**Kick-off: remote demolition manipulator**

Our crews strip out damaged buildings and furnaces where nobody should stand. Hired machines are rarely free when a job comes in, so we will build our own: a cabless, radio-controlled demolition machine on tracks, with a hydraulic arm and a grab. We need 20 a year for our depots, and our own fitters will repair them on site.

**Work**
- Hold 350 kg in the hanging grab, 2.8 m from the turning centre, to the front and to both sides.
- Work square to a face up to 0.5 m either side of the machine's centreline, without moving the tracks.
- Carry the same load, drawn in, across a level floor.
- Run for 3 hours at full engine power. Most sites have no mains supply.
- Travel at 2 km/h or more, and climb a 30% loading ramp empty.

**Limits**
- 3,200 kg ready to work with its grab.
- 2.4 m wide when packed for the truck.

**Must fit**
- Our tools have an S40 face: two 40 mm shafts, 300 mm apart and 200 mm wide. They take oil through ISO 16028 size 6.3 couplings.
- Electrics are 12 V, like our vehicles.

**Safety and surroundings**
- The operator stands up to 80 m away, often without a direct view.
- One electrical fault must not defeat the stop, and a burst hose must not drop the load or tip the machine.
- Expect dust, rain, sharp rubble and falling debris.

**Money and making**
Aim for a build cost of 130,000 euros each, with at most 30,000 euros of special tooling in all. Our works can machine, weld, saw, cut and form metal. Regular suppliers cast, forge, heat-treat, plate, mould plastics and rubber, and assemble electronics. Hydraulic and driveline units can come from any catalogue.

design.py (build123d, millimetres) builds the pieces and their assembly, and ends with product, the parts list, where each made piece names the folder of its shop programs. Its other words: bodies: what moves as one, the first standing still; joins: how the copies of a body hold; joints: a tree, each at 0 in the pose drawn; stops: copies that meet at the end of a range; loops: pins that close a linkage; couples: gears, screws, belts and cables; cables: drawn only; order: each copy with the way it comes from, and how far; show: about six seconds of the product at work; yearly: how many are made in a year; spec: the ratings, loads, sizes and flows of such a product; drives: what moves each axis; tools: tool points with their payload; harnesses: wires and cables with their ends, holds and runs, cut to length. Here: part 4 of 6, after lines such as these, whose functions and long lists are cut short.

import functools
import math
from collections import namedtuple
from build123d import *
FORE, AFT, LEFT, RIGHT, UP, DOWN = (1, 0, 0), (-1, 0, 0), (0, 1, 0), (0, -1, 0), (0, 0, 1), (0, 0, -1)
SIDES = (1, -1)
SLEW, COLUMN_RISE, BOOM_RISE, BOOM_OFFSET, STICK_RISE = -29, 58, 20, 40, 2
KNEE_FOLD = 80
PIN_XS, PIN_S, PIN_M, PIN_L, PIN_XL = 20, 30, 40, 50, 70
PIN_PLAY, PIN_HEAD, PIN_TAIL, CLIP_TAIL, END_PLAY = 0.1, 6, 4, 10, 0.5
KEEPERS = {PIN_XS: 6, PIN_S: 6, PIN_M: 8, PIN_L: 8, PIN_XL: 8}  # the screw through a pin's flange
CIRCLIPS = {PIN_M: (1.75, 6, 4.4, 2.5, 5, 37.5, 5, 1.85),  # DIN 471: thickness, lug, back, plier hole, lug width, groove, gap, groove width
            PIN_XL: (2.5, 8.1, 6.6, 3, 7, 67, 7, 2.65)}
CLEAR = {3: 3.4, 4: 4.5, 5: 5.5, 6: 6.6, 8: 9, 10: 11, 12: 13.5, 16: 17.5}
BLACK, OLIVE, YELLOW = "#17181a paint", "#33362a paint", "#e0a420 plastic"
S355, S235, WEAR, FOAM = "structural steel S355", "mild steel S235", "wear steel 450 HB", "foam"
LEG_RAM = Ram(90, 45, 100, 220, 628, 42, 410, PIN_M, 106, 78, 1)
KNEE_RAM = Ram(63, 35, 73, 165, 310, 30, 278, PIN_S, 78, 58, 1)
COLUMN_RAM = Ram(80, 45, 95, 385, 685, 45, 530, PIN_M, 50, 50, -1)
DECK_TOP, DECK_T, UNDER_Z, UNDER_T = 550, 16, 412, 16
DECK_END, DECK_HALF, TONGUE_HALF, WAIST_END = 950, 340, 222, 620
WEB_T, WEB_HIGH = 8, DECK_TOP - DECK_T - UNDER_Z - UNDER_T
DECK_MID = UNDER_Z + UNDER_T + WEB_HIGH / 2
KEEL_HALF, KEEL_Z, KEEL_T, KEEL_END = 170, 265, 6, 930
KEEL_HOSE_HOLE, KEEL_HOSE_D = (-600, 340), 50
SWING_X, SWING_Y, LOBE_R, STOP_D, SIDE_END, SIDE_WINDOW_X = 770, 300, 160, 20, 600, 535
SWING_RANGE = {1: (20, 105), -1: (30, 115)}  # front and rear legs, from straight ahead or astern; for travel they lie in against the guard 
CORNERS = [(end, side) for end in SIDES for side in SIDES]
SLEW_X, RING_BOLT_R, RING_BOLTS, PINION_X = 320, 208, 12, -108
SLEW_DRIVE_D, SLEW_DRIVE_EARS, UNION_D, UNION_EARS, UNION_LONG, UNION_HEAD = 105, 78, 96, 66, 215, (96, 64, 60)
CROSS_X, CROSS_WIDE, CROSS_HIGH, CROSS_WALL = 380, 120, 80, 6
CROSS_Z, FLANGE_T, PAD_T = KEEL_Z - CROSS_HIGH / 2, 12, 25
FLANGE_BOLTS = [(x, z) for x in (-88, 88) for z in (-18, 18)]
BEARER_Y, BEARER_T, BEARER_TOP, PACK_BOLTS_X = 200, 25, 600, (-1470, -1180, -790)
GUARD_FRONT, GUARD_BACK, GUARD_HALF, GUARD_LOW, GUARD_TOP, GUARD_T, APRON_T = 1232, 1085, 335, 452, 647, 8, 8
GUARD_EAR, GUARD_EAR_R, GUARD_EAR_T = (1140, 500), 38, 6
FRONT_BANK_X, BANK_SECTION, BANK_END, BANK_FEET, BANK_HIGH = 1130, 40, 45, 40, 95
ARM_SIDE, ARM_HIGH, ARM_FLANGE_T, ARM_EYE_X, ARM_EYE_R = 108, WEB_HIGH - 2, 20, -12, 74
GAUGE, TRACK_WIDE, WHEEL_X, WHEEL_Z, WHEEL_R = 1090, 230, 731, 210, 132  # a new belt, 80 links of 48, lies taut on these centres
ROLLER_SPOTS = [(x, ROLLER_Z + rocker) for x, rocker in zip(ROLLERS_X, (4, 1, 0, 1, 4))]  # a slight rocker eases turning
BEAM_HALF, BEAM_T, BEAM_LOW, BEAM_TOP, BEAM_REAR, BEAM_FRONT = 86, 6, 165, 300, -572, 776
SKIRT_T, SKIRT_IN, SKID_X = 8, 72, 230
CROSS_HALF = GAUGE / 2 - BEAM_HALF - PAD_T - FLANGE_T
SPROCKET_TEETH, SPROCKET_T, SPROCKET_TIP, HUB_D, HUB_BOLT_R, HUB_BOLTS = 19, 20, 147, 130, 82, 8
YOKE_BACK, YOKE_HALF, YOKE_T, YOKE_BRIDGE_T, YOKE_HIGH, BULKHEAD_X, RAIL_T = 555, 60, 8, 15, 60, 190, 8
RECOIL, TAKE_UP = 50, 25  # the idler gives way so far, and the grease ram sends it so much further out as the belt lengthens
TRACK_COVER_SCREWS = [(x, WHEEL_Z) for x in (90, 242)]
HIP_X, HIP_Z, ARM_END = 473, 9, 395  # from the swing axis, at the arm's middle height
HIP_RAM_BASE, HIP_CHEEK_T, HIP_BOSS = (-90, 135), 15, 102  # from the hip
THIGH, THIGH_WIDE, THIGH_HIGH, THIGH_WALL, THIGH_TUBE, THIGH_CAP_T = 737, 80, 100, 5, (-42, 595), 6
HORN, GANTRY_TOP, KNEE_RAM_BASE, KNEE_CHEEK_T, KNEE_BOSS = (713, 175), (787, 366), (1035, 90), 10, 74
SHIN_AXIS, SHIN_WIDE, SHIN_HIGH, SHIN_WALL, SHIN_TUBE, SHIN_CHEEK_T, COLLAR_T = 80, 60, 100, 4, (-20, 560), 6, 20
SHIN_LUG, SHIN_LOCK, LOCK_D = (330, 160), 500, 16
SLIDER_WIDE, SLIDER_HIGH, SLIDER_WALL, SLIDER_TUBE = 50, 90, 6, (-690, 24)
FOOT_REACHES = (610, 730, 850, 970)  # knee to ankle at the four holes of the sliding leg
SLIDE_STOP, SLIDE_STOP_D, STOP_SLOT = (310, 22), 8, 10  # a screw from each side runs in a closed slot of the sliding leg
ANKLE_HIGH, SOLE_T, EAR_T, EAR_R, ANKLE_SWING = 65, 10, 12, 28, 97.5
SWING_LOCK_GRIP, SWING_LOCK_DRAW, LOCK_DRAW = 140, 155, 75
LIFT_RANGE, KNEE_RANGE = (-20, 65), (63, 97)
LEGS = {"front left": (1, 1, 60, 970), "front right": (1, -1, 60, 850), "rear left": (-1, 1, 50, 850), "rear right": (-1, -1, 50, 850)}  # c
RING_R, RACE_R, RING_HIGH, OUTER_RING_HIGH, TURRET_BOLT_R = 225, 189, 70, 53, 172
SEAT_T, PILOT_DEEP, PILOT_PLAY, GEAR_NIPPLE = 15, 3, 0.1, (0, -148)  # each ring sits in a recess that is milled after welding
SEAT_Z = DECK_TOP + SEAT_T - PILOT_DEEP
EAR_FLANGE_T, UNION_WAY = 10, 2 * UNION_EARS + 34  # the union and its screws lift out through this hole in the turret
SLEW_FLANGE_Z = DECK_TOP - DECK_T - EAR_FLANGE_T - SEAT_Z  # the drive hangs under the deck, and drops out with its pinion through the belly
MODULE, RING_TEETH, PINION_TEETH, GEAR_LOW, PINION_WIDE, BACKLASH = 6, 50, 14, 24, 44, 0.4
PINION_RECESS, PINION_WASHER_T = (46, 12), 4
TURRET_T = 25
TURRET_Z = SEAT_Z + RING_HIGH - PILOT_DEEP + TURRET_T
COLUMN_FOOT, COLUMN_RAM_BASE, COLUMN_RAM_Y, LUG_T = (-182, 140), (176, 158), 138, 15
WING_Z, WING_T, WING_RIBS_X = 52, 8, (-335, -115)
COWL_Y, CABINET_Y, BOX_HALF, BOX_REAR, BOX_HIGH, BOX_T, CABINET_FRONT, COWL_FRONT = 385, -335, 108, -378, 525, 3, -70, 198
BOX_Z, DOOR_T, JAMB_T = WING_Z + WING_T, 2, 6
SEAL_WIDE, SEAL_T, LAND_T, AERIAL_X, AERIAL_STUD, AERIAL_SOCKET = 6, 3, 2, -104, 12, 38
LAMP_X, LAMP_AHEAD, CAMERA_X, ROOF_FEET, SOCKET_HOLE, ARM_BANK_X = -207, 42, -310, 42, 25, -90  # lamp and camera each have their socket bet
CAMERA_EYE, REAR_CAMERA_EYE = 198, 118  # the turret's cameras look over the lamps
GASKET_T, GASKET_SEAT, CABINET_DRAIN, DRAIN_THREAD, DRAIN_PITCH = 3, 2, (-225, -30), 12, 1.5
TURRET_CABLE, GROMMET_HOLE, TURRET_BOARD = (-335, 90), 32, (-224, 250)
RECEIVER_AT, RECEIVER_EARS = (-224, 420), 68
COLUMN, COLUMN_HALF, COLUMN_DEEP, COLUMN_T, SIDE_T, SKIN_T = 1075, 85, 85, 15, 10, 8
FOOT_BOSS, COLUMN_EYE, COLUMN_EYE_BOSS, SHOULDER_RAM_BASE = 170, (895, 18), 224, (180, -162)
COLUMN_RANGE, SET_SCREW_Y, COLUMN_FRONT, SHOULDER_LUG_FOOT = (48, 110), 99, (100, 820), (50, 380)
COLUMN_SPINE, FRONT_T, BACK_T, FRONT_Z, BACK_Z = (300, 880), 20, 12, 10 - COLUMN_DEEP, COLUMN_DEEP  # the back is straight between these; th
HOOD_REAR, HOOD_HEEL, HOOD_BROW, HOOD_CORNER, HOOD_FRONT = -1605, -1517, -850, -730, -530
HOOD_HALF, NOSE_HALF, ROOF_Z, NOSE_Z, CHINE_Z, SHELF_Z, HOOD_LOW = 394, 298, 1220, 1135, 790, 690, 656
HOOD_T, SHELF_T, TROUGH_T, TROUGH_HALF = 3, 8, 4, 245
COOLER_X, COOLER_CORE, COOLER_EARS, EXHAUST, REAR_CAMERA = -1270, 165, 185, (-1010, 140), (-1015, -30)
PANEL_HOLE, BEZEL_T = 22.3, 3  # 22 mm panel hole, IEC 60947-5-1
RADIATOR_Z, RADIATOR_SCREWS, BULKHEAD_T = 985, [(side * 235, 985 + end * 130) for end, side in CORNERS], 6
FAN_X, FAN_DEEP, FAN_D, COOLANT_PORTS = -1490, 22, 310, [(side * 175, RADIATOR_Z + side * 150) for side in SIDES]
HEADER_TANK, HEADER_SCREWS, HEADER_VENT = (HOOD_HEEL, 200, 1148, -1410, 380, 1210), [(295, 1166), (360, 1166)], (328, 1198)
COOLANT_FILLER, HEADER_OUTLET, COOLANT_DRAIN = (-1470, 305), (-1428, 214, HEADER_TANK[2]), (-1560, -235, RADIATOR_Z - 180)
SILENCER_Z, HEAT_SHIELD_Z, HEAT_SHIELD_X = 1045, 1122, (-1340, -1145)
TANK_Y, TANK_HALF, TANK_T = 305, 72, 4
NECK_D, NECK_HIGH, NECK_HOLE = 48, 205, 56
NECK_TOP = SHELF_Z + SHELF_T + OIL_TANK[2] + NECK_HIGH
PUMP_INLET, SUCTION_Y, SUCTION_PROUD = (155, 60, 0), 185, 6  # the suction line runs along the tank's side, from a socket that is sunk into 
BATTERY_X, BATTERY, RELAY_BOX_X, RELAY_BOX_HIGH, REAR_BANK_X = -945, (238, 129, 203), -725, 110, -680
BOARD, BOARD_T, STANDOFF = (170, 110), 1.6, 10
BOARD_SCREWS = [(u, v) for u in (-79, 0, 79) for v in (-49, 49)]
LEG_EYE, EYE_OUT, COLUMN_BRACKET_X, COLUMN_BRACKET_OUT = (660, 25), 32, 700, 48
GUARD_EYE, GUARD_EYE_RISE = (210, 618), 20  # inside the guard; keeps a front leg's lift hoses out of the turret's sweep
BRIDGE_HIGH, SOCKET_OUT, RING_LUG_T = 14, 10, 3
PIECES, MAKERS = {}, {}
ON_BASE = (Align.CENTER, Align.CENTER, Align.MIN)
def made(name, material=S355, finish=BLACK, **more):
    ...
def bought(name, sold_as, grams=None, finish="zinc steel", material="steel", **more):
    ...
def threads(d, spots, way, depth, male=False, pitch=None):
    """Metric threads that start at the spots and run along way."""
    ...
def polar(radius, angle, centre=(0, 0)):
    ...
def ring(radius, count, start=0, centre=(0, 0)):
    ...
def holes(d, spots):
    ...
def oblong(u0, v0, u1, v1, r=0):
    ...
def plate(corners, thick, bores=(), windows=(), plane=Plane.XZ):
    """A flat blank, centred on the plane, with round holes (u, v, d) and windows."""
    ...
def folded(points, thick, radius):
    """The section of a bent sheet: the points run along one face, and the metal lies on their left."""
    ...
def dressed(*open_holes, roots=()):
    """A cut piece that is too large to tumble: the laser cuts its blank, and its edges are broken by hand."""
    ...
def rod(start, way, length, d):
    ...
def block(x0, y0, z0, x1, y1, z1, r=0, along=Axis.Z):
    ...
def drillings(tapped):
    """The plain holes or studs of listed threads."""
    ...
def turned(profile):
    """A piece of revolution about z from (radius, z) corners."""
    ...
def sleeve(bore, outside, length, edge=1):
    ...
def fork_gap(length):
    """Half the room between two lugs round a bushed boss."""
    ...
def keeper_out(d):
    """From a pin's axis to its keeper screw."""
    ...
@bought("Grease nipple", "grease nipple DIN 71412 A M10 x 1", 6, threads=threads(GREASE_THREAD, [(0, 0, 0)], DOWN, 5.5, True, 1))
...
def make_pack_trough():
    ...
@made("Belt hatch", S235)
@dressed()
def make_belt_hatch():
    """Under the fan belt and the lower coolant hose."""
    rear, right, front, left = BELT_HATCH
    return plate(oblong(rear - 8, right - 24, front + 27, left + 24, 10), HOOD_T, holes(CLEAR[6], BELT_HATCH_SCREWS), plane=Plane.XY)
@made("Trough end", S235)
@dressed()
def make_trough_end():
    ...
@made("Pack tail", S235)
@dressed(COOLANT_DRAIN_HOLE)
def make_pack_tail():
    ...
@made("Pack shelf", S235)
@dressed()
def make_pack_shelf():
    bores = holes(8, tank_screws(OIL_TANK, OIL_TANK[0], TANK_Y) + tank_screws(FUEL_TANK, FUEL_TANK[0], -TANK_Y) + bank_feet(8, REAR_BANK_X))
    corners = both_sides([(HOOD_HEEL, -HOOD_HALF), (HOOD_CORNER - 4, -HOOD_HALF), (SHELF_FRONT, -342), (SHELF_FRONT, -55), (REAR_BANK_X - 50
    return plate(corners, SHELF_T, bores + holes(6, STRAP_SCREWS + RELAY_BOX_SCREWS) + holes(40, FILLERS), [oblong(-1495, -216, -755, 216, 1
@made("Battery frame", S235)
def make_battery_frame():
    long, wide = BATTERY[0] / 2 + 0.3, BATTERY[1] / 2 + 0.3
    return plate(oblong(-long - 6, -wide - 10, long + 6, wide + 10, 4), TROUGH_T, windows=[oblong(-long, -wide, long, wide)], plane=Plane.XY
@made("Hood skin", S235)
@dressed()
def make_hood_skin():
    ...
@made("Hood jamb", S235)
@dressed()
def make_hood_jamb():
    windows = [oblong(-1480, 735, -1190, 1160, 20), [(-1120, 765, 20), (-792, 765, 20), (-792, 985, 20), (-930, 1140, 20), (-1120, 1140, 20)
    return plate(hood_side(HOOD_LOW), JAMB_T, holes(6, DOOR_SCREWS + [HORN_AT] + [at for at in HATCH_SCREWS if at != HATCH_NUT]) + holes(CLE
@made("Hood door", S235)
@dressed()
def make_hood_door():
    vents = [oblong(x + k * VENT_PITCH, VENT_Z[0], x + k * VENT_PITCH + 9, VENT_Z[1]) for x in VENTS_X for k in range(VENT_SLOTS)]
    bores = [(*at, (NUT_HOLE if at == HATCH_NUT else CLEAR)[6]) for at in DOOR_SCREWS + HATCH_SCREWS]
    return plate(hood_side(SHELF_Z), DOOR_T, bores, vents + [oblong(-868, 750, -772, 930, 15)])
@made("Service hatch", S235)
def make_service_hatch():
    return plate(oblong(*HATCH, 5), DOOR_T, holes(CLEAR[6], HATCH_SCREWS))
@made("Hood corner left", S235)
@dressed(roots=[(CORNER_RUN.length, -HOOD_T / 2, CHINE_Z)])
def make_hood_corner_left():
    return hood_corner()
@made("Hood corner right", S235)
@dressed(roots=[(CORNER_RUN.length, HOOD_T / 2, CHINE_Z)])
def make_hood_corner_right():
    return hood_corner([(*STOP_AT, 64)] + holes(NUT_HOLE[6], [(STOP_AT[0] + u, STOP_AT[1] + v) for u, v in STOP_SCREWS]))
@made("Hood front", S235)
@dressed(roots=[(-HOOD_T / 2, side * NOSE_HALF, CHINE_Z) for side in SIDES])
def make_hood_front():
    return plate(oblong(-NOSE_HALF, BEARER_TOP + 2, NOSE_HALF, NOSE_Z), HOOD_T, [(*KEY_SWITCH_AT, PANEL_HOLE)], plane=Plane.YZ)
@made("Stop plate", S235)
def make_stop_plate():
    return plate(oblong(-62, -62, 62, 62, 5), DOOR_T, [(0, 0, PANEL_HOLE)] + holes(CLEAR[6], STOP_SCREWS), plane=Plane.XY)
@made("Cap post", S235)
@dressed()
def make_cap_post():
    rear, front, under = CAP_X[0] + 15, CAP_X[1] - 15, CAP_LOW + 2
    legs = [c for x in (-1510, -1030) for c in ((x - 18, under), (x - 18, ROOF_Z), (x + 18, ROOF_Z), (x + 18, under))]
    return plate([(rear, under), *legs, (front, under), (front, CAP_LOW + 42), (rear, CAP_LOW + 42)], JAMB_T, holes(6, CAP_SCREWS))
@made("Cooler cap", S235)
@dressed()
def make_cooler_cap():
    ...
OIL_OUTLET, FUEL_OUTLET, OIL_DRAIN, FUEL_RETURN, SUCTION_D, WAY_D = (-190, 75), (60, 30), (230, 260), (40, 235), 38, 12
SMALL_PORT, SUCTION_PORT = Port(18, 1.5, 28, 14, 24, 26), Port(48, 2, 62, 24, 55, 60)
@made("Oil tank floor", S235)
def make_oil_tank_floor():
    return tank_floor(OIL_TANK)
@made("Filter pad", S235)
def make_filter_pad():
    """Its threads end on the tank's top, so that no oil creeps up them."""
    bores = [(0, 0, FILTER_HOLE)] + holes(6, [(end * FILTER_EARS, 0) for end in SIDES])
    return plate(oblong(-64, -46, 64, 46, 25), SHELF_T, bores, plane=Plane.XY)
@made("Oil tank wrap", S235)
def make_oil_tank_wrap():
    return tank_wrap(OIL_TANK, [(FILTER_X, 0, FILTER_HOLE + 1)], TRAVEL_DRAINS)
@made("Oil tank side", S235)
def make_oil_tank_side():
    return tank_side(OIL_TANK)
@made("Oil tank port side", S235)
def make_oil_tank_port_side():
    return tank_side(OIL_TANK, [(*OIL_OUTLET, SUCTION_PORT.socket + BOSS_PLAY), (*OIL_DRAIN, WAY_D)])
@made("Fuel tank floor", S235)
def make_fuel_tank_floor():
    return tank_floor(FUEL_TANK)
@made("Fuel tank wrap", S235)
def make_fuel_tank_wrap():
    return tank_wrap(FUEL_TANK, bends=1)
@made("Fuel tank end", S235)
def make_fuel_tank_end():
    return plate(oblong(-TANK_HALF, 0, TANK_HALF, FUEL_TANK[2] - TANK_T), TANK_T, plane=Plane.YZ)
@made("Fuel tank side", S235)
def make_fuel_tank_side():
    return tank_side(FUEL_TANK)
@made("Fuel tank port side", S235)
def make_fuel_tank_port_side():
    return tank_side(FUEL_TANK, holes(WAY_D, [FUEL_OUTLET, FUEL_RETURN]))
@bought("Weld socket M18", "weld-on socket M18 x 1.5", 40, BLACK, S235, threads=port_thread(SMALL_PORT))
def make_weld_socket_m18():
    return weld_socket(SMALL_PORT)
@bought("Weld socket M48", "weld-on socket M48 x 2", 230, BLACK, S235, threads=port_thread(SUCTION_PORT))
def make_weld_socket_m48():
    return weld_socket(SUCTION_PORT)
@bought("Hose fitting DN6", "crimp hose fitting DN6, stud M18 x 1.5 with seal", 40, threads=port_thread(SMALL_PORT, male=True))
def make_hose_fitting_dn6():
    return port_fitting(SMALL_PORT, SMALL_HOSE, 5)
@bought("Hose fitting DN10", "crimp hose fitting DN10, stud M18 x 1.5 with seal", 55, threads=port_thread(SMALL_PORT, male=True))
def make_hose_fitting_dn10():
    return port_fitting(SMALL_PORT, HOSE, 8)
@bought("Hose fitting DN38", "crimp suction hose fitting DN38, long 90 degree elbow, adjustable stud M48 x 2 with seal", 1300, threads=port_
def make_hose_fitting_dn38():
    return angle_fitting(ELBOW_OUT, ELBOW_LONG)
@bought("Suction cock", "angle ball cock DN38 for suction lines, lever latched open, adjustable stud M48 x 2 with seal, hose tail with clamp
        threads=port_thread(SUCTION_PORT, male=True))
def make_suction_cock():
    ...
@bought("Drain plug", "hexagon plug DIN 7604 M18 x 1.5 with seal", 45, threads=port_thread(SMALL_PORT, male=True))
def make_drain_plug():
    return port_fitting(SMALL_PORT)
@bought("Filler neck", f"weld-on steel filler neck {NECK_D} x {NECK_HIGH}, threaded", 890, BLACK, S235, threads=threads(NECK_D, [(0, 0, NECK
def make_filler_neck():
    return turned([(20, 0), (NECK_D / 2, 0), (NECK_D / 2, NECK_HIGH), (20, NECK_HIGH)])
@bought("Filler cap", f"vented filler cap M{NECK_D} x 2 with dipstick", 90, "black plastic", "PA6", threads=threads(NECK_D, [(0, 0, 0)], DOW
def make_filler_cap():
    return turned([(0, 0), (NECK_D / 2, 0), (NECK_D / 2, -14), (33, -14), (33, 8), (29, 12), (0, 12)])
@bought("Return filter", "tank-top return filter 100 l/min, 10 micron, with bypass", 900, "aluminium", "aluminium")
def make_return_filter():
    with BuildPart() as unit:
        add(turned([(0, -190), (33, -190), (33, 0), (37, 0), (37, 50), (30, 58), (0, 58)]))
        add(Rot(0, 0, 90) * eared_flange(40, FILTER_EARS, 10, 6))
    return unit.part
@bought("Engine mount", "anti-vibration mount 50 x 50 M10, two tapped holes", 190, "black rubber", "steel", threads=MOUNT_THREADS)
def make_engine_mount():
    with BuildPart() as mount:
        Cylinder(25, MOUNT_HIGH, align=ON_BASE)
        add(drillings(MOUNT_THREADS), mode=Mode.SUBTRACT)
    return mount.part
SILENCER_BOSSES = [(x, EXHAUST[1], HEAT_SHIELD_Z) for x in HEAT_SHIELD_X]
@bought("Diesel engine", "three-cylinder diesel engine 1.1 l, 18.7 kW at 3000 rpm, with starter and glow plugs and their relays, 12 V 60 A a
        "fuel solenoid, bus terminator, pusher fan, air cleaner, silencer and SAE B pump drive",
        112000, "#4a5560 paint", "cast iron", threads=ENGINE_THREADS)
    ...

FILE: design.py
@made("Heat shield", "stainless steel 304", "stainless steel")
@dressed()
def make_heat_shield():
    """Stands between the silencer and the oil tank, the oil cooler and its hose."""
    side = TANK_Y - TANK_HALF - TANK_T - 15
    with BuildPart() as shield:
        with BuildSketch(Plane.YZ.offset(HEAT_SHIELD_X[0] - 40)):
            add(folded([(66, HEAT_SHIELD_Z), (side, HEAT_SHIELD_Z), (side, SILENCER_Z - 75)], DOOR_T, 4))
        extrude(amount=340)
        add([rod(at, UP, DOOR_T, CLEAR[8]) for at in SILENCER_BOSSES], mode=Mode.SUBTRACT)
    return shield.part


PUMP_THREADS = threads(SUCTION_PORT.thread, [PUMP_INLET], RIGHT, SUCTION_PORT.deep, pitch=SUCTION_PORT.pitch)


@bought("Pump", "load-sensing axial piston pump 30 cm3, 90 l/min, 190 bar, power limiter, SAE B flange, with coupling", 16000, BLACK, "cast iron", threads=PUMP_THREADS)
def make_pump():
    with BuildPart() as pump:
        add(Pos(7, 0, 0) * plate([(-73, 0, 16), (0, -1, 62), (73, 0, 16), (0, 1, 62)], 14, holes(CLEAR[12], [(-73, 0), (73, 0)]), plane=Plane.YZ))
        add([rod((-9, 0, 0), FORE, 70, 101.6), block(55, -60, -65, 190, 60, 65, 25, Axis.X), block(70, -25, 65, 130, 25, 105, 5)])
        add(drillings(PUMP_THREADS), mode=Mode.SUBTRACT)
    return pump.part


RADIATOR_FACE = HOOD_HEEL - BULKHEAD_T
RADIATOR_THREADS = threads(8, [(RADIATOR_FACE, y, z) for y, z in RADIATOR_SCREWS], AFT, 14) + threads(SMALL_PORT.thread, [COOLANT_DRAIN], UP, SMALL_PORT.deep, pitch=SMALL_PORT.pitch)


@bought("Radiator", "engine radiator 440 x 360 with fan cowl, vent spigot and drain port, 20 kW", 7500, "aluminium", "aluminium", threads=RADIATOR_THREADS)
def make_radiator():
    """Two thirds of the fan's depth run inside its cowl."""
    back = HOOD_REAR + HOOD_T + 6
    with BuildPart() as radiator:
        add(block(back, -220, RADIATOR_Z - 180, RADIATOR_FACE, 220, RADIATOR_Z + 180))
        add([block(back, y - 25, RADIATOR_Z - 180, RADIATOR_FACE, y + 25, RADIATOR_Z + 190, 8) for y in (-235, 235)])
        mouth = (FAN_X - round(FAN_DEEP / 3), 0, RADIATOR_Z)
        add(rod(mouth, AFT, 45, FAN_D + 30))
        add([rod(mouth, AFT, 45, FAN_D + 20), *drillings(RADIATOR_THREADS)], mode=Mode.SUBTRACT)
    return radiator.part


HEADER_THREADS = threads(8, [(HOOD_HEEL, y, z) for y, z in HEADER_SCREWS], FORE, 13)


@bought("Header tank", f"coolant header tank 1 l with tall filler neck M{NECK_D} x 2, vent and fill spigots", 650, "aluminium", "aluminium",
        threads=HEADER_THREADS + threads(NECK_D, [(*COOLANT_FILLER, NECK_TOP)], DOWN, 16, True, 2))
def make_header_tank():
    """The highest point of the coolant circuit: it is filled and checked from the roof, and the radiator vents into it."""
    with BuildPart() as tank:
        add(block(*HEADER_TANK, 12))
        add(block(*[v + 2 for v in HEADER_TANK[:3]], *[v - 2 for v in HEADER_TANK[3:]], 10), mode=Mode.SUBTRACT)
        add([rod((*COOLANT_FILLER, NECK_TOP), DOWN, NECK_TOP - HEADER_TANK[5], NECK_D), *[rod(t["from"], FORE, 17, 18) for t in HEADER_THREADS]])
        add([rod((*COOLANT_FILLER, NECK_TOP), DOWN, NECK_TOP - HEADER_TANK[5] + 2, NECK_D - 8), *drillings(HEADER_THREADS)], mode=Mode.SUBTRACT)
        add([rod((HOOD_HEEL, *HEADER_VENT), FORE, 2, 6), rod(HEADER_OUTLET, UP, 2, WAY_D)], mode=Mode.SUBTRACT)
    return tank.part


@bought("Pressure cap", f"coolant pressure cap M{NECK_D} x 2, 0.9 bar, with vacuum valve and dipstick", 110, "black plastic", "PA6", threads=threads(NECK_D, [(0, 0, 0)], DOWN, 14, pitch=2))
def make_pressure_cap():
    return turned([(0, -20), (15, -20), (15, 0), (NECK_D / 2, 0), (NECK_D / 2, -14), (31, -14), (31, 8), (27, 12), (0, 12)])


FAN_SOCKET = (COOLER_X + 145, -140, ROOF_Z - 60 - SOCKET_OUT)


@bought("Oil cooler", "air-blast oil cooler 8 kW with guarded blowing fan 12 V 90 W", 9500, "#7a1c1c paint", "aluminium")
def make_oil_cooler():
    """Its fan takes cool air from under the cap and blows it down into the engine bay."""
    with BuildPart() as cooler:
        add([block(-COOLER_CORE, -COOLER_CORE, -60, COOLER_CORE, COOLER_CORE, 0), block(-215, -215, 0, 215, 215, 3, 20), rod((0, 0, 3), UP, 70, 420)])
        add(rod(Vector(FAN_SOCKET) - (COOLER_X, 0, ROOF_Z), UP, SOCKET_OUT, 22))
        add(Pos(0, 0, 55) * sleeve(130, 400, 60), mode=Mode.SUBTRACT)
        with Locations((0, 0, 69)), PolarLocations(132, 12):
            Box(144, 8, 8)
        add([rod((x - COOLER_X, y, 0), UP, 3, CLEAR[6]) for x, y in COOLER_SCREWS], mode=Mode.SUBTRACT)
    return cooler.part


# ======================================================================== Electrics
RECEIVER_SCREWS = [(RECEIVER_AT[0] + end * RECEIVER_EARS, RECEIVER_AT[1]) for end in SIDES]
BATTERY_POSTS = [(end * 90, 40, BATTERY[2] + 10) for end in SIDES]
RELAY_STUDS = [(x, y, RELAY_BOX_HIGH + 6) for x, y in ((-44, 40), (4, 40))]  # battery plus, ahead of the contactor, and earth
RELAY_SOCKETS = [(x, y, RELAY_BOX_HIGH + SOCKET_OUT) for x, y in ((-10, -24), (32, 24), (32, -24))]


@bought("Battery", "starter battery 12 V 45 Ah, M8 posts", 12000, "black plastic", "PP")
def make_battery():
    with BuildPart() as battery:
        Box(*BATTERY, align=ON_BASE)
        fillet(battery.edges().filter_by(Axis.Z), 6)
        add([part for at in BATTERY_POSTS for part in (rod(at, DOWN, 10, 20), rod(at, UP, 14, 8))])
    return battery.part


@made("Battery strap", S235)
@dressed()
def make_battery_strap():
    end, top = BATTERY[0] / 2 + 8, BATTERY[2]
    with BuildPart() as strap:
        with BuildSketch(Plane.XZ):
            add(folded([(-end - 27, 0), (-end, 0), (-end, top), (end, top), (end, 0), (end + 27, 0)], 2, 2))
        extrude(amount=20, both=True)
        add([rod((x - BATTERY_X, 0, 0), UP, 2, CLEAR[6]) for x, _ in STRAP_SCREWS], mode=Mode.SUBTRACT)
    return strap.part


@bought("Relay box", "sealed power distribution box 12 V: key-worked battery contactor, self-resetting fuses, two-channel safety relay and six CAN-switched relays", 900, "black plastic", "PBT-GF30")
def make_relay_box():
    with BuildPart() as case:
        add([block(-55, -55, 0, 55, 55, RELAY_BOX_HIGH, 8), block(-40, -78, 0, -10, 78, 10, 6)])
        add([block(x - 12, y - 21, RELAY_BOX_HIGH, x + 12, y + 21, z, 4) for x, y, z in RELAY_SOCKETS])
        add([part for at in RELAY_STUDS for part in (rod(at, DOWN, 6, 20), rod(at, UP, 14, 8))])
        add([rod((x - RELAY_BOX_X, y + TANK_Y, 0), UP, 10, CLEAR[6]) for x, y in RELAY_BOX_SCREWS], mode=Mode.SUBTRACT)
    return case.part


SWITCH_THREAD = threads(22, [(0, 0, -0.5)], DOWN, 12.5, True, 1.5)
SWITCH_BODY = [(0, -47), (10, -47), (10, -13), (11, -13), (11, 0), (14.75, 0), (14.75, 11)]


@bought("Stop button", "sealed mushroom stop switch for a 22 mm hole, latching, 2 NC positive opening 12 V 10 A, IP67, with leads", 45, "red plastic", "PA6", threads=SWITCH_THREAD)
def make_stop_button():
    return turned(SWITCH_BODY + [(9, 11), (9, 20), (20, 20), (20, 30), (17, 36), (10, 39), (0, 39)])


@bought("Stop bezel", "square backing plate 56 x 56 for a 22 mm switch", 9, "light grey plastic", "PA6")
def make_stop_bezel():
    return plate(oblong(-28, -28, 28, 28, 10), BEZEL_T, [(0, 0, PANEL_HOLE)], plane=Plane.XY)


@bought("Key switch", "sealed key switch for a 22 mm hole, 1 NO 12 V 10 A, IP67, with leads", 60, "black plastic", "PA6", threads=SWITCH_THREAD)
def make_key_switch():
    return turned(SWITCH_BODY + [(7, 11), (7, 18), (0, 18)])


HORN_LONG = 60


@bought("Horn", "disc horn 12 V 36 W, 110 dB, M6 stud, Superseal socket", 190, BLACK, threads=threads(6, [(0, 0, 0)], DOWN, JAMB_T, True))
def make_horn():
    return turned([(0, -JAMB_T), (3, -JAMB_T), (3, 0), (18, 0), (18, 20), (35, 26), (35, 40), (11, 44), (11, HORN_LONG), (0, HORN_LONG)])


@bought("Switch nut", "ring nut M22 x 1.5 of a panel switch", 4, "grey plastic", "PA6", threads=threads(22, [(0, 0, 3)], DOWN, 6, pitch=1.5))
def make_switch_nut():
    return sleeve(22, 29, 6, 0.3)


LAMP = "LED work lamp 12 V 18 W, 180 mm bar, Deutsch socket"


@bought("Work lamp", LAMP, 650, BLACK, "aluminium")
def make_work_lamp():
    with BuildPart() as lamp:
        add([block(-30, -80, 0, LAMP_AHEAD + 20, 80, 5, 6), *[Pos(LAMP_AHEAD, 0, 0) * part for part in (block(-15, -70, 5, 15, 70, 18), block(-30, -92, 18, 32, 92, 76, 8, Axis.Y))]])
        add([make_work_lamp_lens(), *[rod((x, y, 0), UP, 5, CLEAR[5]) for x, y in foot_screws()]], mode=Mode.SUBTRACT)
        extrude(gasket_seat(), GASKET_SEAT, dir=UP, mode=Mode.SUBTRACT)
        add(rod((0, 0, GASKET_SEAT), DOWN, GASKET_SEAT + 18, 22))
    return lamp.part


@bought("Work lamp lens", LAMP, 20, "white plastic", "PC")
def make_work_lamp_lens():
    with BuildPart() as lens:
        add(block(LAMP_AHEAD + 28, -72, 33, LAMP_AHEAD + 32, 72, 61))
    return lens.part


def camera(eye):
    """Foot, pan base, yoke and head with its sun shade; the lens lies so high over the foot."""
    with BuildPart() as unit:
        add([rod((0, 0, 0), UP, 5, 114), rod((0, 0, 0), UP, eye - 58, 66), block(-22, -34, eye - 58, 22, 34, eye - 13, 8)])
        add([rod((-50, 0, eye), FORE, 115, 58), block(-45, -26, eye + 24, 82, 26, eye + 32, 6)])
        add([rod((62, 0, eye), FORE, 3, 42), *[rod((x, y, 0), UP, 5, CLEAR[5]) for x, y in foot_screws()]], mode=Mode.SUBTRACT)
        extrude(gasket_seat(), GASKET_SEAT, dir=UP, mode=Mode.SUBTRACT)
        add(rod((0, 0, GASKET_SEAT), DOWN, GASKET_SEAT + 15, 16))
    return unit.part


@bought("Camera", "pan-tilt camera on a tall base, with video transmitter, 12 V 8 W, IP66, M12 socket", 1300, "#26262a paint", "aluminium")
def make_camera():
    return camera(CAMERA_EYE)


@bought("Rear camera", "pan-tilt camera with video transmitter, 12 V 8 W, IP66, M12 socket", 1100, "#26262a paint", "aluminium")
def make_rear_camera():
    return camera(REAR_CAMERA_EYE)


@bought("Radio receiver", "radio remote-control receiver 12 V 3 W, CAN, two monitored stop outputs, 100 m, M12 and SMA sockets", 600, "grey plastic", "PA6")
def make_radio_receiver():
    with BuildPart() as case:
        add([block(-58, -35, 0, 58, 35, 48, 8), block(-78, -14, 0, 78, 14, 5, 5), rod((0, 0, 48), UP, SOCKET_OUT, 14), rod((AERIAL_SOCKET, 0, 48), UP, SOCKET_OUT, 6.3)])
        add([rod((end * RECEIVER_EARS, 0, 0), UP, 5, CLEAR[5]) for end in SIDES], mode=Mode.SUBTRACT)
    return case.part


AERIAL = "sealed puck aerial 868 MHz, M12 stud with nut, coax lead with SMA plug"


@bought("Aerial", AERIAL, 60, "black plastic", "ASA", threads=threads(AERIAL_STUD, [(0, 0, 0)], DOWN, 14, True, 1))
def make_aerial():
    return turned([(0, -14), (AERIAL_STUD / 2, -14), (AERIAL_STUD / 2, 0), (22, 0), (22, 12), (17, 18), (0, 18)])


@bought("Aerial nut", AERIAL, 6, "brass", "brass", threads=threads(AERIAL_STUD, [(0, 0, 2.5)], DOWN, 5, pitch=1))
def make_aerial_nut():
    with BuildPart() as nut:
        with BuildSketch():
            RegularPolygon(8.5, 6, major_radius=False)
            Circle(AERIAL_STUD / 2, mode=Mode.SUBTRACT)
        extrude(amount=2.5, both=True)
    return nut.part


@made("Control board", "FR4", "green plastic")
def make_control_board():
    with BuildPart() as board:
        with BuildSketch():
            Rectangle(*BOARD)
            with Locations(*BOARD_SCREWS):
                Circle(1.6, mode=Mode.SUBTRACT)
        extrude(amount=BOARD_T)
    return board.part


STANDOFF_THREADS = threads(3, [(0, 0, 0)], DOWN, 6, True) + threads(3, [(0, 0, STANDOFF)], DOWN, 6)


@bought("Standoff", "hexagon standoff M3 x 10, male-female", 2, "brass", "brass", threads=STANDOFF_THREADS)
def make_standoff():
    with BuildPart() as post:
        with BuildSketch():
            RegularPolygon(2.75, 6, major_radius=False)
        extrude(amount=STANDOFF)
        add(drillings(STANDOFF_THREADS[:1]))
        add(drillings(STANDOFF_THREADS[1:]), mode=Mode.SUBTRACT)
    return post.part


def grommet(hole, wall, rim=4):
    bore, neck, lip, half = hole / 2 - rim, hole / 2, hole / 2 + 1.5, wall / 2
    return turned([(bore, -half - 3), (lip, -half - 3), (lip, -half), (neck, -half), (neck, half), (lip, half), (lip, half + 3), (bore, half + 3)])


@bought("Grommet", "rubber grommet for a 32 mm hole in a 6 mm wall, bore 24", 9, "black rubber", "rubber EPDM", flexible=True)
def make_grommet():
    return grommet(GROMMET_HOLE, JAMB_T)


@bought("Cable seal", "sealing rubber grommet IP67 for a 32 mm hole, cables 12 to 16 mm", 11, "black rubber", "rubber EPDM", flexible=True)
def make_cable_seal():
    return grommet(GROMMET_HOLE, JAMB_T, 8)


@bought("Hose grommet", f"rubber grommet for a {KEEL_HOSE_D} mm hole in {KEEL_T} mm plate", 11, "black rubber", "rubber NBR", flexible=True)
def make_hose_grommet():
    return grommet(KEEL_HOSE_D, KEEL_T)


@bought("Neck grommet", f"rubber grommet for a {NECK_HOLE} mm hole in {HOOD_T} mm sheet", 10, "black rubber", "rubber NBR", flexible=True)
def make_neck_grommet():  # keeps what is spilt out of the engine bay
    return grommet(NECK_HOLE, HOOD_T)


# ======================================================================== Hose guides
def hose_eye(bore, out):
    return plate([(0, 0, bore / 2 + 8), (-22, -out), (22, -out)], SKIN_T, [(0, 0, bore)], plane=Plane.YZ)


@made("Leg hose eye")
def make_leg_hose_eye():
    return hose_eye(46, EYE_OUT)


@made("Column hose eye")
def make_column_hose_eye():
    return hose_eye(76, COLUMN_BRACKET_OUT)


@made("Tie bridge", S235)
def make_tie_bridge():
    return plate([(-20, 0), (-6, 0), (-6, 8), (6, 8), (6, 0), (20, 0), (14, BRIDGE_HIGH - 4, 4), (-14, BRIDGE_HIGH - 4, 4)], 5)


# ======================================================================== Putting it together
PLACES, BODIES, JOINS = {}, {"chassis": []}, []
JOINTS, LOOPS, COUPLES, DRIVES, STOPS = [], [], [], [], []
MACHINE = Rot(0, 0, -90)


def rise(angle):
    """Lifts a frame's x axis by the angle."""
    return Rot(0, -angle, 0)


def facing(at, way):
    """A place whose z axis points along way."""
    return Plane(at, z_dir=way).location


def spot(frame, at=(0, 0, 0)):
    return [round(v, 3) for v in (frame * Pos(*at)).position]


def heading(frame, way):
    return [round(v, 9) for v in (frame * Pos(*way)).position - frame.position]


def joint(name, kind, on, moves, frame, axis, span=None, drawn=0, **more):
    """A joint at the frame's origin; span is its whole range, and drawn the value at which it stands."""
    limits = {"range": [round(v - drawn, 2) for v in span]} if span else {}
    JOINTS.append({"name": name, "type": kind, "on": on, "moves": moves, "at": spot(frame), "axis": heading(frame, axis), **limits, **more})


def drive(name, by, rated, peak, speed):
    """A hydraulic axis. Its holding valve, brake or worm keeps it still without pressure.
    A cylinder is rated at 190 bar, against the load, where its lever is shortest; its peak is where the lever is longest."""
    DRIVES.append({"joint": name, "by": list(by), "rated": rated, "peak": peak, "speed": speed, "brake": True})

class Bench:
    """A sub-assembly that is built aside. Places and ways are given in its own frame."""

    def __init__(self, name, frame, body):
        self.name, self.frame, self.body, self.steps = name, frame, body, []

    def within(self, frame, body=None):
        """The same sub-assembly, seen from another frame."""
        view = Bench(self.name, frame, body or self.body)
        view.steps = self.steps
        return view

    def copy(self, piece, at=Location(), body=None):
        PLACES.setdefault(piece, []).append(self.frame * at)
        name = f"{piece}-{len(PLACES[piece])}"
        BODIES.setdefault(body or self.body, []).append(name)
        return name

    def step(self, names, way=UP, far=300):
        self.steps.append({"put": list(names), **({"from": heading(self.frame, way), "travel": far} if any("put" in s for s in self.steps) else {})})

    def path(self, names, *moves):
        """A way in of several straight moves, told from the place outward."""
        self.steps.append({"put": list(names), "path": [heading(self.frame, move) for move in moves]})

    def put(self, piece, at=Location(), way=UP, far=300, body=None, **joins):
        name = self.copy(piece, at, body)
        self.step([name], way, far)
        for kind, others in joins.items():
            JOINS.extend([name, other, kind] for other in ([others] if isinstance(others, str) else others))
        return name

    def pair(self, piece, y, way=None, far=300, x=0, z=0, **joins):
        """One copy on each side; each comes from its own side unless a way is given."""
        return [self.put(piece, Pos(x, side * y, z), way or (0, side, 0), far, **joins) for side in SIDES]

    def take(self, other, way=UP, far=600):
        self.steps.append({"group": other.name, "steps": other.steps})
        self.step(["@" + other.name], way, far)

    def lift_in(self, other, *moves):
        self.steps.append({"group": other.name, "steps": other.steps})
        self.path(["@" + other.name], *moves)

    def screws(self, piece, spots, way=UP, far=60, body=None):
        """Screws go in with medium-strength threadlocker, as do the pins' keeper screws."""
        names = [self.copy(piece, facing(at, way), body) for at in spots]
        self.step(names, way, far)
        return names

    def tie(self, on, at, along, up, bundle):
        """Welds on a bridge, and gives the hold of a harness that is tied to it."""
        seat = Plane(at, x_dir=along, z_dir=up).location
        return {"tie": self.put("Tie bridge", seat, up, 40, weld=on), "at": spot(self.frame * seat, (0, 0, BRIDGE_HIGH + bundle / 2)), "along": heading(self.frame, along)}

    def bushes(self, hub, d, length, at=(0, 0, 0), axis=LEFT):
        for side in SIDES:
            way = Vector(axis) * side
            self.put(f"Bush {d}", facing(Vector(at) + way * (length / 2), way), way, 2 * d, press=hub)

    def pin(self, d, span, at=(0, 0, 0), way=LEFT, keeper=FORE, kind="Pin", clipped=False, greased=("head",)):
        """A pin with its keeper screw, its grease nipples and, if it is clipped, its circlip. A plain pin is greased as it goes in."""
        head = Plane(Vector(at) + Vector(way) * (span / 2), x_dir=keeper, z_dir=way).location
        self.put(kind if kind in PIECES else f"{kind} {d}x{span}", head, way, span + 30)
        self.put(f"Cap screw M{KEEPERS[d]}x{2 * KEEPERS[d]}", head * Pos(keeper_out(d), 0, PIN_HEAD), way, 30)
        if kind != "Plain pin" and "head" in greased:
            self.put("Grease nipple", head * Pos(0, 0, PIN_HEAD), way, 15)
        if clipped:
            self.put(f"Circlip {d}", head * Pos(0, 0, -span - END_PLAY - CIRCLIPS[d][0] - 0.05), -Vector(way), 15)
        if "tail" in greased:
            self.put("Grease nipple", head * facing((0, 0, -span - CLIP_TAIL), DOWN), -Vector(way), 15)

    def nuts(self, d, spots, way, on):
        """Weld nuts behind a sheet that is too thin to tap."""
        JOINS.extend([nut, on, "weld"] for nut in self.screws(f"Weld nut M{d}", spots, way, 15))


machine = Bench("machine", MACHINE, "chassis")


RAM_FRAMES = {}


def fit_ram(bench, name, kind, ram, base, eye, axis, on, moves, way, far=500):
    """Puts a cylinder between two points of the bench's frame, and closes its loop. Gives its barrel and rod."""
    run = Vector(eye) - Vector(base)
    lie = Plane(base, x_dir=run, z_dir=run.cross(Vector(axis))).location
    tip = lie * Pos(run.length, 0, 0)
    barrel_body, rod_body = f"{name} barrel", f"{name} rod"
    parts = [bench.copy(f"{kind} cylinder barrel", lie, barrel_body), bench.copy(f"{kind} cylinder rod", tip, rod_body)]
    valve = [bench.copy(f"{kind} cylinder valve", lie, barrel_body)] if ram.valve else []
    bench.step(parts + valve, way, far)
    joint(f"{name} barrel", "hinge", on, barrel_body, bench.frame * lie, LEFT)
    joint(f"{name} stroke", "slide", barrel_body, rod_body, bench.frame * tip, FORE, (ram.closed, ram.closed + ram.stroke), run.length)
    LOOPS.append({"between": [rod_body, moves], "at": spot(bench.frame * tip), "axis": heading(bench.frame * tip, LEFT)})
    RAM_FRAMES[name] = (ram, bench.frame * lie)
    return parts


def seen(frame, other, at=(0, 0, 0)):
    """A point of the other frame, in this frame."""
    return tuple((frame.inverse() * other * Pos(*at)).position)


def xz(point, y=0):
    return point[0], y, point[1]


# ---- Chassis weldment, MAG welded in a fixture
under = machine.put("Under plate", Pos(0, 0, UNDER_Z + UNDER_T / 2))
CHASSIS_TIES = [machine.tie(under, (x, -135, UNDER_Z + UNDER_T), FORE, UP, 14) for x in (-380, 60, 500)]
NOSE_TIE = machine.tie(under, (860, -60, UNDER_Z + UNDER_T), FORE, UP, 14)
webs = machine.pair("Chassis web", KEEL_HALF - WEB_T / 2, UP, z=DECK_MID, weld=under)
deck = machine.put("Deck plate", Pos(0, 0, DECK_TOP - DECK_T / 2), weld=webs)
SWING_STOPS = {corner: [machine.put("Swing stop", Pos(*at, (DECK_TOP + UNDER_Z) / 2), weld=[under, deck]) for at in stop_spots(*corner)] for corner in CORNERS}  # plug welds
machine.pair("Chassis side", DECK_HALF - 14, z=DECK_MID, weld=[under, deck])
keel = machine.put("Keel", way=DOWN, weld=under)
for end in SIDES:
    machine.put("Chassis end", Pos(end * (KEEL_END + WEB_T / 2), 0, DECK_MID), (end, 0, 0), weld=[under, deck, *webs])
    machine.put("Keel end", Pos(end * (KEEL_END + WEB_T / 2), 0, 0), (end, 0, 0), weld=[under, keel])
    cross = machine.put("Cross tube", Pos(end * CROSS_X, 0, CROSS_Z) * Rot(0, 0, 90), DOWN, weld=keel)
    machine.pair("Cross flange", CROSS_HALF + FLANGE_T / 2, x=end * CROSS_X, z=CROSS_Z, weld=cross)
machine.put("Slew seat", Pos(SLEW_X, 0, DECK_TOP), weld=deck)
machine.pair("Pack bearer", BEARER_Y, UP, weld=deck)
APRON_TOP = GUARD_LOW - 2
apron = machine.put("Front apron", Pos(0, 0, APRON_TOP - APRON_T / 2), FORE, weld="Chassis end-1")
guard = machine.put("Front guard", way=FORE, weld=apron)
machine.pair("Guard ear", GUARD_HALF + GUARD_EAR_T / 2, weld=guard)
GUARD_EYES = {side: machine.within(MACHINE * Plane((GUARD_FRONT - GUARD_T - EYE_OUT, side * GUARD_EYE[0], GUARD_EYE[1]),
                                                   x_dir=(0, *polar(side, side * GUARD_EYE_RISE)), z_dir=AFT).location) for side in SIDES}
for seat in GUARD_EYES.values():
    seat.put("Leg hose eye", far=60, weld=guard)
for side in SIDES:
    machine.put("Hose grommet", facing(xz(KEEL_HOSE_HOLE, side * (KEEL_HALF - KEEL_T / 2)), LEFT), (0, side, 0), 30, snap=keel)
    machine.screws("Bolt M16x30", [xz(GUARD_EAR, side * (GUARD_HALF + GUARD_EAR_T))], (0, side, 0))


# ---- Track units
def fit_track(name, side):
    out, inward = (0, side, 0), (0, -side, 0)
    unit = Bench(f"{name} track", MACHINE * Pos(0, side * GAUGE / 2, 0), "chassis")
    beam = unit.put("Track beam")
    skirts = unit.pair("Track skirt", SKIRT_IN + SKIRT_T / 2, DOWN, weld=beam)
    for x in (BULKHEAD_X, BEAM_REAR + 15):
        unit.put("Track bulkhead", Pos(x, 0, WHEEL_Z), DOWN, weld=skirts)
    for level, hand in CORNERS:
        rail, guide = [Pos(0, 0, WHEEL_Z + level * (YOKE_HIGH / 2 + END_PLAY + way * RAIL_T / 2)) * Rot(90 - 90 * hand, 0, 0) for way in SIDES]
        unit.put("Idler guide", guide, FORE, weld=[beam, unit.put("Idler rail", rail, FORE, weld=beam)])
    for end in SIDES:
        unit.put("Track skid", Pos(end * SKID_X, 0, BEAM_TOP), weld=beam)
    unit.put("Track pad", Pos(CROSS_X, -side * (BEAM_HALF + PAD_T / 2), CROSS_Z), inward, weld=beam)
    unit.put("Motor plate", Pos(-WHEEL_X, -side * (BEAM_HALF + PAD_T / 2), WHEEL_Z), inward, weld=beam)

    front = Bench(f"{name} idler unit", unit.frame, f"{name} yoke")
    centre = facing((WHEEL_X, 0, WHEEL_Z), LEFT)
    front.pair("Yoke arm", YOKE_HALF - YOKE_T / 2, FORE, z=WHEEL_Z, weld=front.put("Yoke bridge", Pos(YOKE_BACK + YOKE_BRIDGE_T / 2, 0, WHEEL_Z)))
    foot = Plane((YOKE_BACK - TENSIONER_LONG, 0, WHEEL_Z), x_dir=out, z_dir=FORE).location
    tensioner = [front.copy("Track tensioner", foot, "chassis"), front.copy("Tensioner ram", foot)]
    front.step(tensioner, AFT)
    joint(f"{name} recoil", "slide", "chassis", front.body, unit.frame * Pos(YOKE_BACK, 0, WHEEL_Z), AFT, (0, RECOIL), holds_by=tensioner)
    front.screws("Bolt M16x35", [(YOKE_BACK + YOKE_BRIDGE_T, 0, WHEEL_Z)], FORE)
    idler = front.copy("Idler wheel", centre, f"{name} idler")
    front.step([front.copy("Idler axle", centre), idler], FORE)
    for hand in SIDES:
        front.screws("Bolt M16x30", [(WHEEL_X, hand * YOKE_HALF, WHEEL_Z)], (0, hand, 0))
    unit.take(front, FORE, 700)
    unit.screws("Bolt M16x35", [(BULKHEAD_X - 7.5, 0, WHEEL_Z)], AFT)
    unit.put("Track cover", Pos(0, side * (BEAM_HALF + 1.5), 0), out)
    unit.screws("Button screw M6x16", [xz(at, side * (BEAM_HALF + 3)) for at in TRACK_COVER_SCREWS], out)
    joint(f"{name} idler", "hinge", front.body, f"{name} idler", unit.frame * centre, UP)

    hub = Pos(-WHEEL_X, 0, WHEEL_Z) * Rot(-side * 90, 0, 0)
    motor = [unit.copy("Travel motor", hub), unit.copy("Travel hub", hub, f"{name} sprocket")]
    unit.step(motor, out)
    bolts = ring(HUB_BOLT_R, HUB_BOLTS, centre=(-WHEEL_X, WHEEL_Z))
    unit.screws("Cap screw M10x40", [xz(p, -side * (BEAM_HALF + PAD_T)) for p in bolts], inward)
    sprocket = unit.put("Sprocket", hub, out, body=f"{name} sprocket")
    unit.screws("Cap screw M10x35", [xz(p, side * SPROCKET_T / 2) for p in bolts], out, body=f"{name} sprocket")
    joint(f"{name} track", "hinge", "chassis", f"{name} sprocket", unit.frame * Pos(-WHEEL_X, 0, WHEEL_Z), LEFT)
    drive(f"{name} track", motor, 2000, 2400, 275)  # 2.5 km/h
    belt = unit.copy("Track belt")
    STOPS.append({"joint": f"{name} recoil", "at": 0, "between": [idler, belt]})  # the taut belt holds the idler back, with the ram's take-up still in hand
    COUPLES.append({"follows": f"{name} idler", "drive": f"{name} track", "between": [idler, sprocket], "belt": belt})

    for k, at in enumerate(ROLLER_SPOTS, 1):
        centre, body = facing(xz(at), LEFT), f"{name} roller {k}"
        roller = unit.copy("Roller wheel", centre, body)
        unit.step([unit.copy("Roller axle", centre), roller], DOWN)
        joint(body, "hinge", "chassis", body, unit.frame * centre, UP)
        COUPLES.append({"follows": body, "drive": f"{name} track", "between": [roller, sprocket], "belt": belt})
    for hand in SIDES:
        unit.screws("Bolt M16x30", [xz(at, hand * (SKIRT_IN + SKIRT_T)) for at in ROLLER_SPOTS], (0, hand, 0))
    unit.steps.append({"put": [belt], "in_place": "wound"})  # an endless belt, levered over the wheels with the grease ram let down
    machine.take(unit, out)
    machine.screws("Bolt M12x30", [(end * CROSS_X + x, side * CROSS_HALF, CROSS_Z + z) for end in SIDES for x, z in FLANGE_BOLTS], inward)


fit_track("left", 1)
fit_track("right", -1)


# ---- Legs
LEG_LINKS = {}


def standing_lift(reach):
    """The thigh's rise at which the foot stands on the floor."""
    x, _, z = spot(Pos(THIGH, 0, 0) * rise(-KNEE_FOLD), (reach, 0, SHIN_AXIS))
    return math.degrees(math.asin((ANKLE_HIGH - DECK_MID - HIP_Z) / math.hypot(x, z)) - math.atan2(z, x))


def fit_leg(name, end, side, swing, reach):
    lift = standing_lift(reach)
    arm = Bench(f"{name} arm", MACHINE * swing_frame(end, side, swing), f"{name} arm")
    hip = arm.frame * Pos(HIP_X, 0, HIP_Z)
    thigh = Bench(f"{name} thigh", hip * rise(lift), f"{name} thigh")
    shin = Bench(f"{name} shin", thigh.frame * Pos(THIGH, 0, 0) * rise(-KNEE_FOLD), f"{name} shin")
    ankle = shin.frame * Pos(reach, 0, SHIN_AXIS)
    foot = Bench(f"{name} foot", ankle * rise(KNEE_FOLD - lift), f"{name} foot")

    handed = Rot(90 - 90 * end * side, 0, 0)
    flanges = [arm.put("Swing flange", Pos(0, 0, (ARM_FLANGE_T - ARM_HIGH) / 2) * handed)]
    webs = arm.pair("Swing web", (ARM_SIDE - WEB_T) / 2, UP, weld=flanges)
    flanges.append(arm.put("Swing flange", Pos(0, 0, (ARM_HIGH - ARM_FLANGE_T) / 2) * handed, weld=webs))
    for hand, web in zip(SIDES, webs):
        arm.within(hip).put("Hip cheek", Pos(0, hand * (ARM_SIDE + HIP_CHEEK_T) / 2, 0), (0, hand, 0), weld=[*flanges, web])

    tube = thigh.put("Thigh tube")
    thigh.put("Thigh cap", Pos(THIGH_TUBE[1] + THIGH_CAP_T / 2, 0, 0), FORE, 60, weld=tube)
    hub = thigh.put(f"Boss {PIN_S}x{HIP_BOSS}", facing((0, 0, 0), LEFT), LEFT, weld=tube)
    LEG_LINKS[name] = (arm, thigh, thigh.pair("Knee cheek", (THIGH_WIDE + KNEE_CHEEK_T) / 2, weld=tube))
    thigh.bushes(hub, PIN_S, HIP_BOSS)

    tube = shin.put("Shin tube", Pos(0, 0, SHIN_AXIS))
    shin.put("Shin collar", Pos(SHIN_TUBE[1] - COLLAR_T / 2, 0, SHIN_AXIS), FORE, 60, weld=tube)
    cheeks = shin.pair("Shin cheek", (SHIN_WIDE + SHIN_CHEEK_T) / 2, weld=tube)
    shin.bushes(shin.put(f"Boss {PIN_S}x{KNEE_BOSS}", facing((0, 0, 0), LEFT), LEFT, weld=cheeks), PIN_S, KNEE_BOSS)

    foot.pair("Foot ear", (SLIDER_WIDE + EAR_T) / 2 + 1, UP, weld=foot.put("Foot sole", Pos(0, 0, SOLE_T / 2 - ANKLE_HIGH)))

    on_chassis, on_arm = machine.within(arm.frame), machine.within(hip, arm.body)
    on_thigh, on_shin = machine.within(thigh.frame, thigh.body), machine.within(shin.frame, shin.body)
    on_chassis.take(arm, (*polar(1, end * side * (sum(SWING_RANGE[end]) / 2 - swing)), 0), 400)  # its eyes pass midway between the stops
    machine.pin(PIN_XL, DECK_TOP - UNDER_Z, (end * SWING_X, side * SWING_Y, (DECK_TOP + UNDER_Z) / 2), (0, 0, end), kind="Plain pin", clipped=True)  # the rear ones draw downward, clear of the power pack
    lock = Pos(*lock_spot(end, side), DECK_TOP)
    machine.put("Swing lock pin", lock, UP, SWING_LOCK_DRAW, f"{name} swing lock")
    joint(f"{name} swing lock", "slide", "chassis", f"{name} swing lock", MACHINE * lock, UP, (0, SWING_LOCK_DRAW), comes_out=True)
    joint(f"{name} swing", "hinge", "chassis", arm.body, arm.frame, (0, 0, end * side), SWING_RANGE[end], swing,
          after={f"{name} swing lock": SWING_LOCK_DRAW})  # the foot is also lifted off the ground first
    STOPS.extend({"joint": f"{name} swing", "at": angle - swing, "between": [flanges[0], bar]} for angle, bar in zip(SWING_RANGE[end], SWING_STOPS[end, side]))

    hip_span, knee_span = ARM_SIDE + 2 * HIP_CHEEK_T, THIGH_WIDE + 2 * KNEE_CHEEK_T
    on_thigh.take(thigh, FORE, 300)
    on_arm.pin(PIN_S, hip_span, keeper=DOWN)
    joint(f"{name} lift", "hinge", arm.body, thigh.body, hip, RIGHT, LIFT_RANGE, lift)
    ram = fit_ram(on_arm, f"{name} lift", "Leg", LEG_RAM, xz(HIP_RAM_BASE), seen(hip, thigh.frame, xz(HORN)), LEFT, arm.body, thigh.body, UP)
    drive(f"{name} lift", ram, 13000, 19500, 12)
    on_arm.pin(PIN_M, hip_span, xz(HIP_RAM_BASE), keeper=AFT)  # keepers in line with the thrust put the grease holes on the neutral axis
    on_thigh.pin(PIN_M, knee_span, xz(HORN))

    on_shin.take(shin, FORE, 300)
    on_thigh.pin(PIN_S, knee_span, (THIGH, 0, 0), keeper=DOWN)
    joint(f"{name} knee", "hinge", thigh.body, shin.body, shin.frame, LEFT, KNEE_RANGE, KNEE_FOLD)
    ram = fit_ram(on_thigh, f"{name} knee", "Knee", KNEE_RAM, xz(KNEE_RAM_BASE), seen(thigh.frame, shin.frame, xz(SHIN_LUG)), LEFT, thigh.body, shin.body, FORE, 300)
    drive(f"{name} knee", ram, 14000, 17000, 8)
    on_thigh.pin(PIN_S, knee_span, xz(KNEE_RAM_BASE), keeper=DOWN)
    on_shin.pin(PIN_S, SHIN_WIDE + 2 * SHIN_CHEEK_T, xz(SHIN_LUG))

    slider = on_shin.put("Sliding leg", Pos(reach, 0, SHIN_AXIS), FORE, 500, f"{name} slider")
    for hand in SIDES:
        keeper, = on_shin.screws("Cap screw M8x16", [(SLIDE_STOP[0], hand * (SHIN_WIDE / 2 + SHIN_CHEEK_T), SHIN_AXIS + SLIDE_STOP[1])], (0, hand, 0))
    lock = facing((SHIN_LOCK, -side * SHIN_WIDE / 2, SHIN_AXIS), (0, -side, 0))
    lock_pin = on_shin.put("Leg lock pin", lock, (0, -side, 0), 90, f"{name} leg lock")
    joint(f"{name} leg lock", "slide", shin.body, f"{name} leg lock", shin.frame * lock, UP, (0, LOCK_DRAW), comes_out=True)
    travel = (FOOT_REACHES[0], FOOT_REACHES[-1])
    joint(f"{name} extension", "slide", shin.body, f"{name} slider", ankle, FORE, travel, reach, holds_by=[lock_pin, slider], after={f"{name} lift": 25, f"{name} leg lock": LOCK_DRAW})
    STOPS.extend({"joint": f"{name} extension", "at": at - reach, "between": [slider, keeper]} for at in travel)
    on_foot = machine.within(foot.frame, foot.body)
    on_foot.take(foot, DOWN, 150)
    on_foot.pin(PIN_XS, SLIDER_WIDE + 2 * EAR_T + 2, keeper=DOWN, kind="Plain pin")
    joint(f"{name} ankle", "hinge", f"{name} slider", foot.body, ankle, RIGHT, (90 - ANKLE_SWING, 90 + ANKLE_SWING), KNEE_FOLD - lift, holds_by="load", after={f"{name} lift": 10})


for leg, stance in LEGS.items():
    fit_leg(leg, *stance)


# ---- Slew
machine.put("Leg valve bank", Pos(FRONT_BANK_X, 0, APRON_TOP))
machine.screws("Cap screw M8x20", [(x, y, APRON_TOP + 12) for x, y in bank_feet(4, FRONT_BANK_X)])
on_deck = machine.within(MACHINE * Pos(SLEW_X, 0, SEAT_Z))
slewed = Rot(0, 0, SLEW)
meshed = Pos(PINION_X, 0, 0) * Rot(0, 0, SLEW * RING_TEETH / PINION_TEETH)
slew_unit = Bench("slew unit", on_deck.frame, "chassis")
slew_motor = [slew_unit.copy("Slew drive", Pos(PINION_X, 0, 0)), slew_unit.copy("Slew drive shaft", meshed, "slew pinion")]
slew_unit.step(slew_motor)
pinion = slew_unit.put("Slew pinion", meshed * Pos(0, 0, GEAR_LOW), body="slew pinion")
slew_unit.put("Pinion washer", meshed * Pos(0, 0, GEAR_LOW + PINION_WIDE - PINION_RECESS[1] + PINION_WASHER_T / 2), body="slew pinion")
slew_unit.screws("Bolt M12x25", [(PINION_X, 0, GEAR_LOW + PINION_WIDE - PINION_RECESS[1] + PINION_WASHER_T)], body="slew pinion")
gear_ring = on_deck.copy("Slew gear ring", slewed, "turret")
on_deck.step([on_deck.copy("Slew outer ring"), gear_ring])
on_deck.screws("Bolt M16x80", [(x, y, OUTER_RING_HIGH) for x, y in ring(RING_BOLT_R, RING_BOLTS, 15)])
on_deck.screws("Grease nipple", [RACE_NIPPLE[0]["from"]], RIGHT, 15)
on_deck.take(slew_unit, DOWN, 400)  # through the belly hatch, with the chassis up on its legs
on_deck.screws("Bolt M16x35", [(PINION_X, side * SLEW_DRIVE_EARS, SLEW_FLANGE_Z) for side in SIDES], DOWN, 300)
joint("slew", "hinge", "chassis", "turret", on_deck.frame, UP)
joint("slew pinion", "hinge", "chassis", "slew pinion", on_deck.frame * meshed, UP)
COUPLES.append({"follows": "slew pinion", "drive": "slew", "ratio": RING_TEETH / PINION_TEETH, "between": [pinion, gear_ring]})
drive("slew", slew_motor, 4500, 6000, 26)

# ---- Turret weldment
turret = Bench("turret", MACHINE * Pos(SLEW_X, 0, TURRET_Z) * slewed, "turret")
turret_plate = turret.put("Turret plate", Pos(0, 0, -TURRET_T / 2))
turret.pair("Column lug", fork_gap(FOOT_BOSS) + LUG_T / 2, UP, weld=turret_plate)
RAM_LUG_Y = COLUMN_RAM.base_eye / 2 + 1 + LUG_T / 2
for side in SIDES:
    turret.within(turret.frame * Pos(0, side * COLUMN_RAM_Y, 0)).pair("Turret ram lug", RAM_LUG_Y, UP, weld=turret_plate)
TURRET_TIES = [turret.tie(turret_plate, (-360, side * 70, 0), LEFT, UP, 14) for side in SIDES] + [turret.tie(turret_plate, (-20, -190, 0), (0.8, 0.6, 0), UP, 10)]
turret.put("Turret kerb", weld=turret_plate)
for x in WING_RIBS_X:
    turret.put("Wing rib", Pos(x, COWL_Y, 0), weld=turret_plate)
    turret.put("Wing rib", Pos(x, CABINET_Y, 0) * Rot(0, 0, 180), weld=turret_plate)
on_turret = machine.within(turret.frame, "turret")
on_turret.take(turret)
on_turret.screws("Cap screw M16x50", [(x, y, 0) for x, y in ring(TURRET_BOLT_R, RING_BOLTS, 15)])
on_turret.screws("Grease nipple", [(*GEAR_NIPPLE, 0)], UP, 15)
on_deck.step([on_deck.copy("Union body"), on_deck.copy("Union spindle", slewed, "turret")], UP, 400)
on_deck.screws("Cap screw M10x35", [(0, side * UNION_EARS, EAR_FLANGE_T) for side in SIDES], UP, 200)
on_turret.put("Torque plate", Pos(0, 0, 2))
on_turret.screws("Cap screw M8x16", [(x, y, 4) for x, y in TORQUE_SCREWS])


# ---- Column
column = Bench("column", turret.frame * Pos(*xz(COLUMN_FOOT)) * rise(COLUMN_RISE), "column")
front = column.put("Column front")
lugs = column.pair("Shoulder ram lug", COLUMN_HALF - COLUMN_T - LUG_T / 2, weld=front)
sides = [column.put("Column side", Pos(0, side * (COLUMN_HALF - COLUMN_T / 2), 0), (0, side, 0), weld=[front, lug]) for side, lug in zip(SIDES, lugs)]
hub = column.put(f"Boss {PIN_L}x{FOOT_BOSS}", facing((0, 0, 0), LEFT), LEFT, weld=sides)
column.put("Column sleeve", Pos(*xz(COLUMN_EYE)) * Rot(-90, 0, 0), LEFT, weld=[*sides, front])
COLUMN_GUIDE = (COLUMN_BRACKET_X, 0, BACK_Z + BACK_T + COLUMN_BRACKET_OUT)
column.put("Column hose eye", Pos(*COLUMN_GUIDE), weld=column.put("Column back", weld=[*sides, hub]))  # the back goes on last, so that the torch reaches inside
for side, cheek in zip(SIDES, sides):
    column.put("Shoulder collar", Pos(COLUMN, side * (COLUMN_SPAN / 2 + COLUMN_HALF) / 2, 0) * Rot(-90 * side, 0, 0), (0, side, 0), weld=cheek)
column.bushes(hub, PIN_L, FOOT_BOSS)
on_column = machine.within(column.frame, "column")
on_column.take(column, FORE)
on_turret.pin(PIN_L, COLUMN_SPAN, xz(COLUMN_FOOT))
joint("column", "hinge", "turret", "column", column.frame, RIGHT, COLUMN_RANGE, COLUMN_RISE)
for name, side in (("left", 1), ("right", -1)):
    out, y = (0, side, 0), side * COLUMN_RAM_Y
    ram = fit_ram(on_turret, f"column {name}", "Column", COLUMN_RAM, xz(COLUMN_RAM_BASE, y), seen(turret.frame, column.frame, xz(COLUMN_EYE, y)), LEFT, "turret", "column", FORE)
    on_turret.pin(PIN_M, round(2 * RAM_LUG_Y + LUG_T), xz(COLUMN_RAM_BASE, y), out)
drive("column", ram, 54000, 68000, 10)
on_column.put("Column axle", facing(xz(COLUMN_EYE), LEFT), LEFT, 400)
for side in SIDES:
    on_column.put("Axle cap", facing(xz(COLUMN_EYE, side * (AXLE_HALF + 3)), LEFT), (0, side, 0))
    on_column.screws("Bolt M12x25", [xz(COLUMN_EYE, side * (AXLE_HALF + 6))], (0, side, 0))
on_column.put("Set screw", Pos(*xz(COLUMN_EYE, SET_SCREW_Y)) * Pos(0, 0, (PIN_M - PIN_PLAY) / 2 + 16), UP, 40)
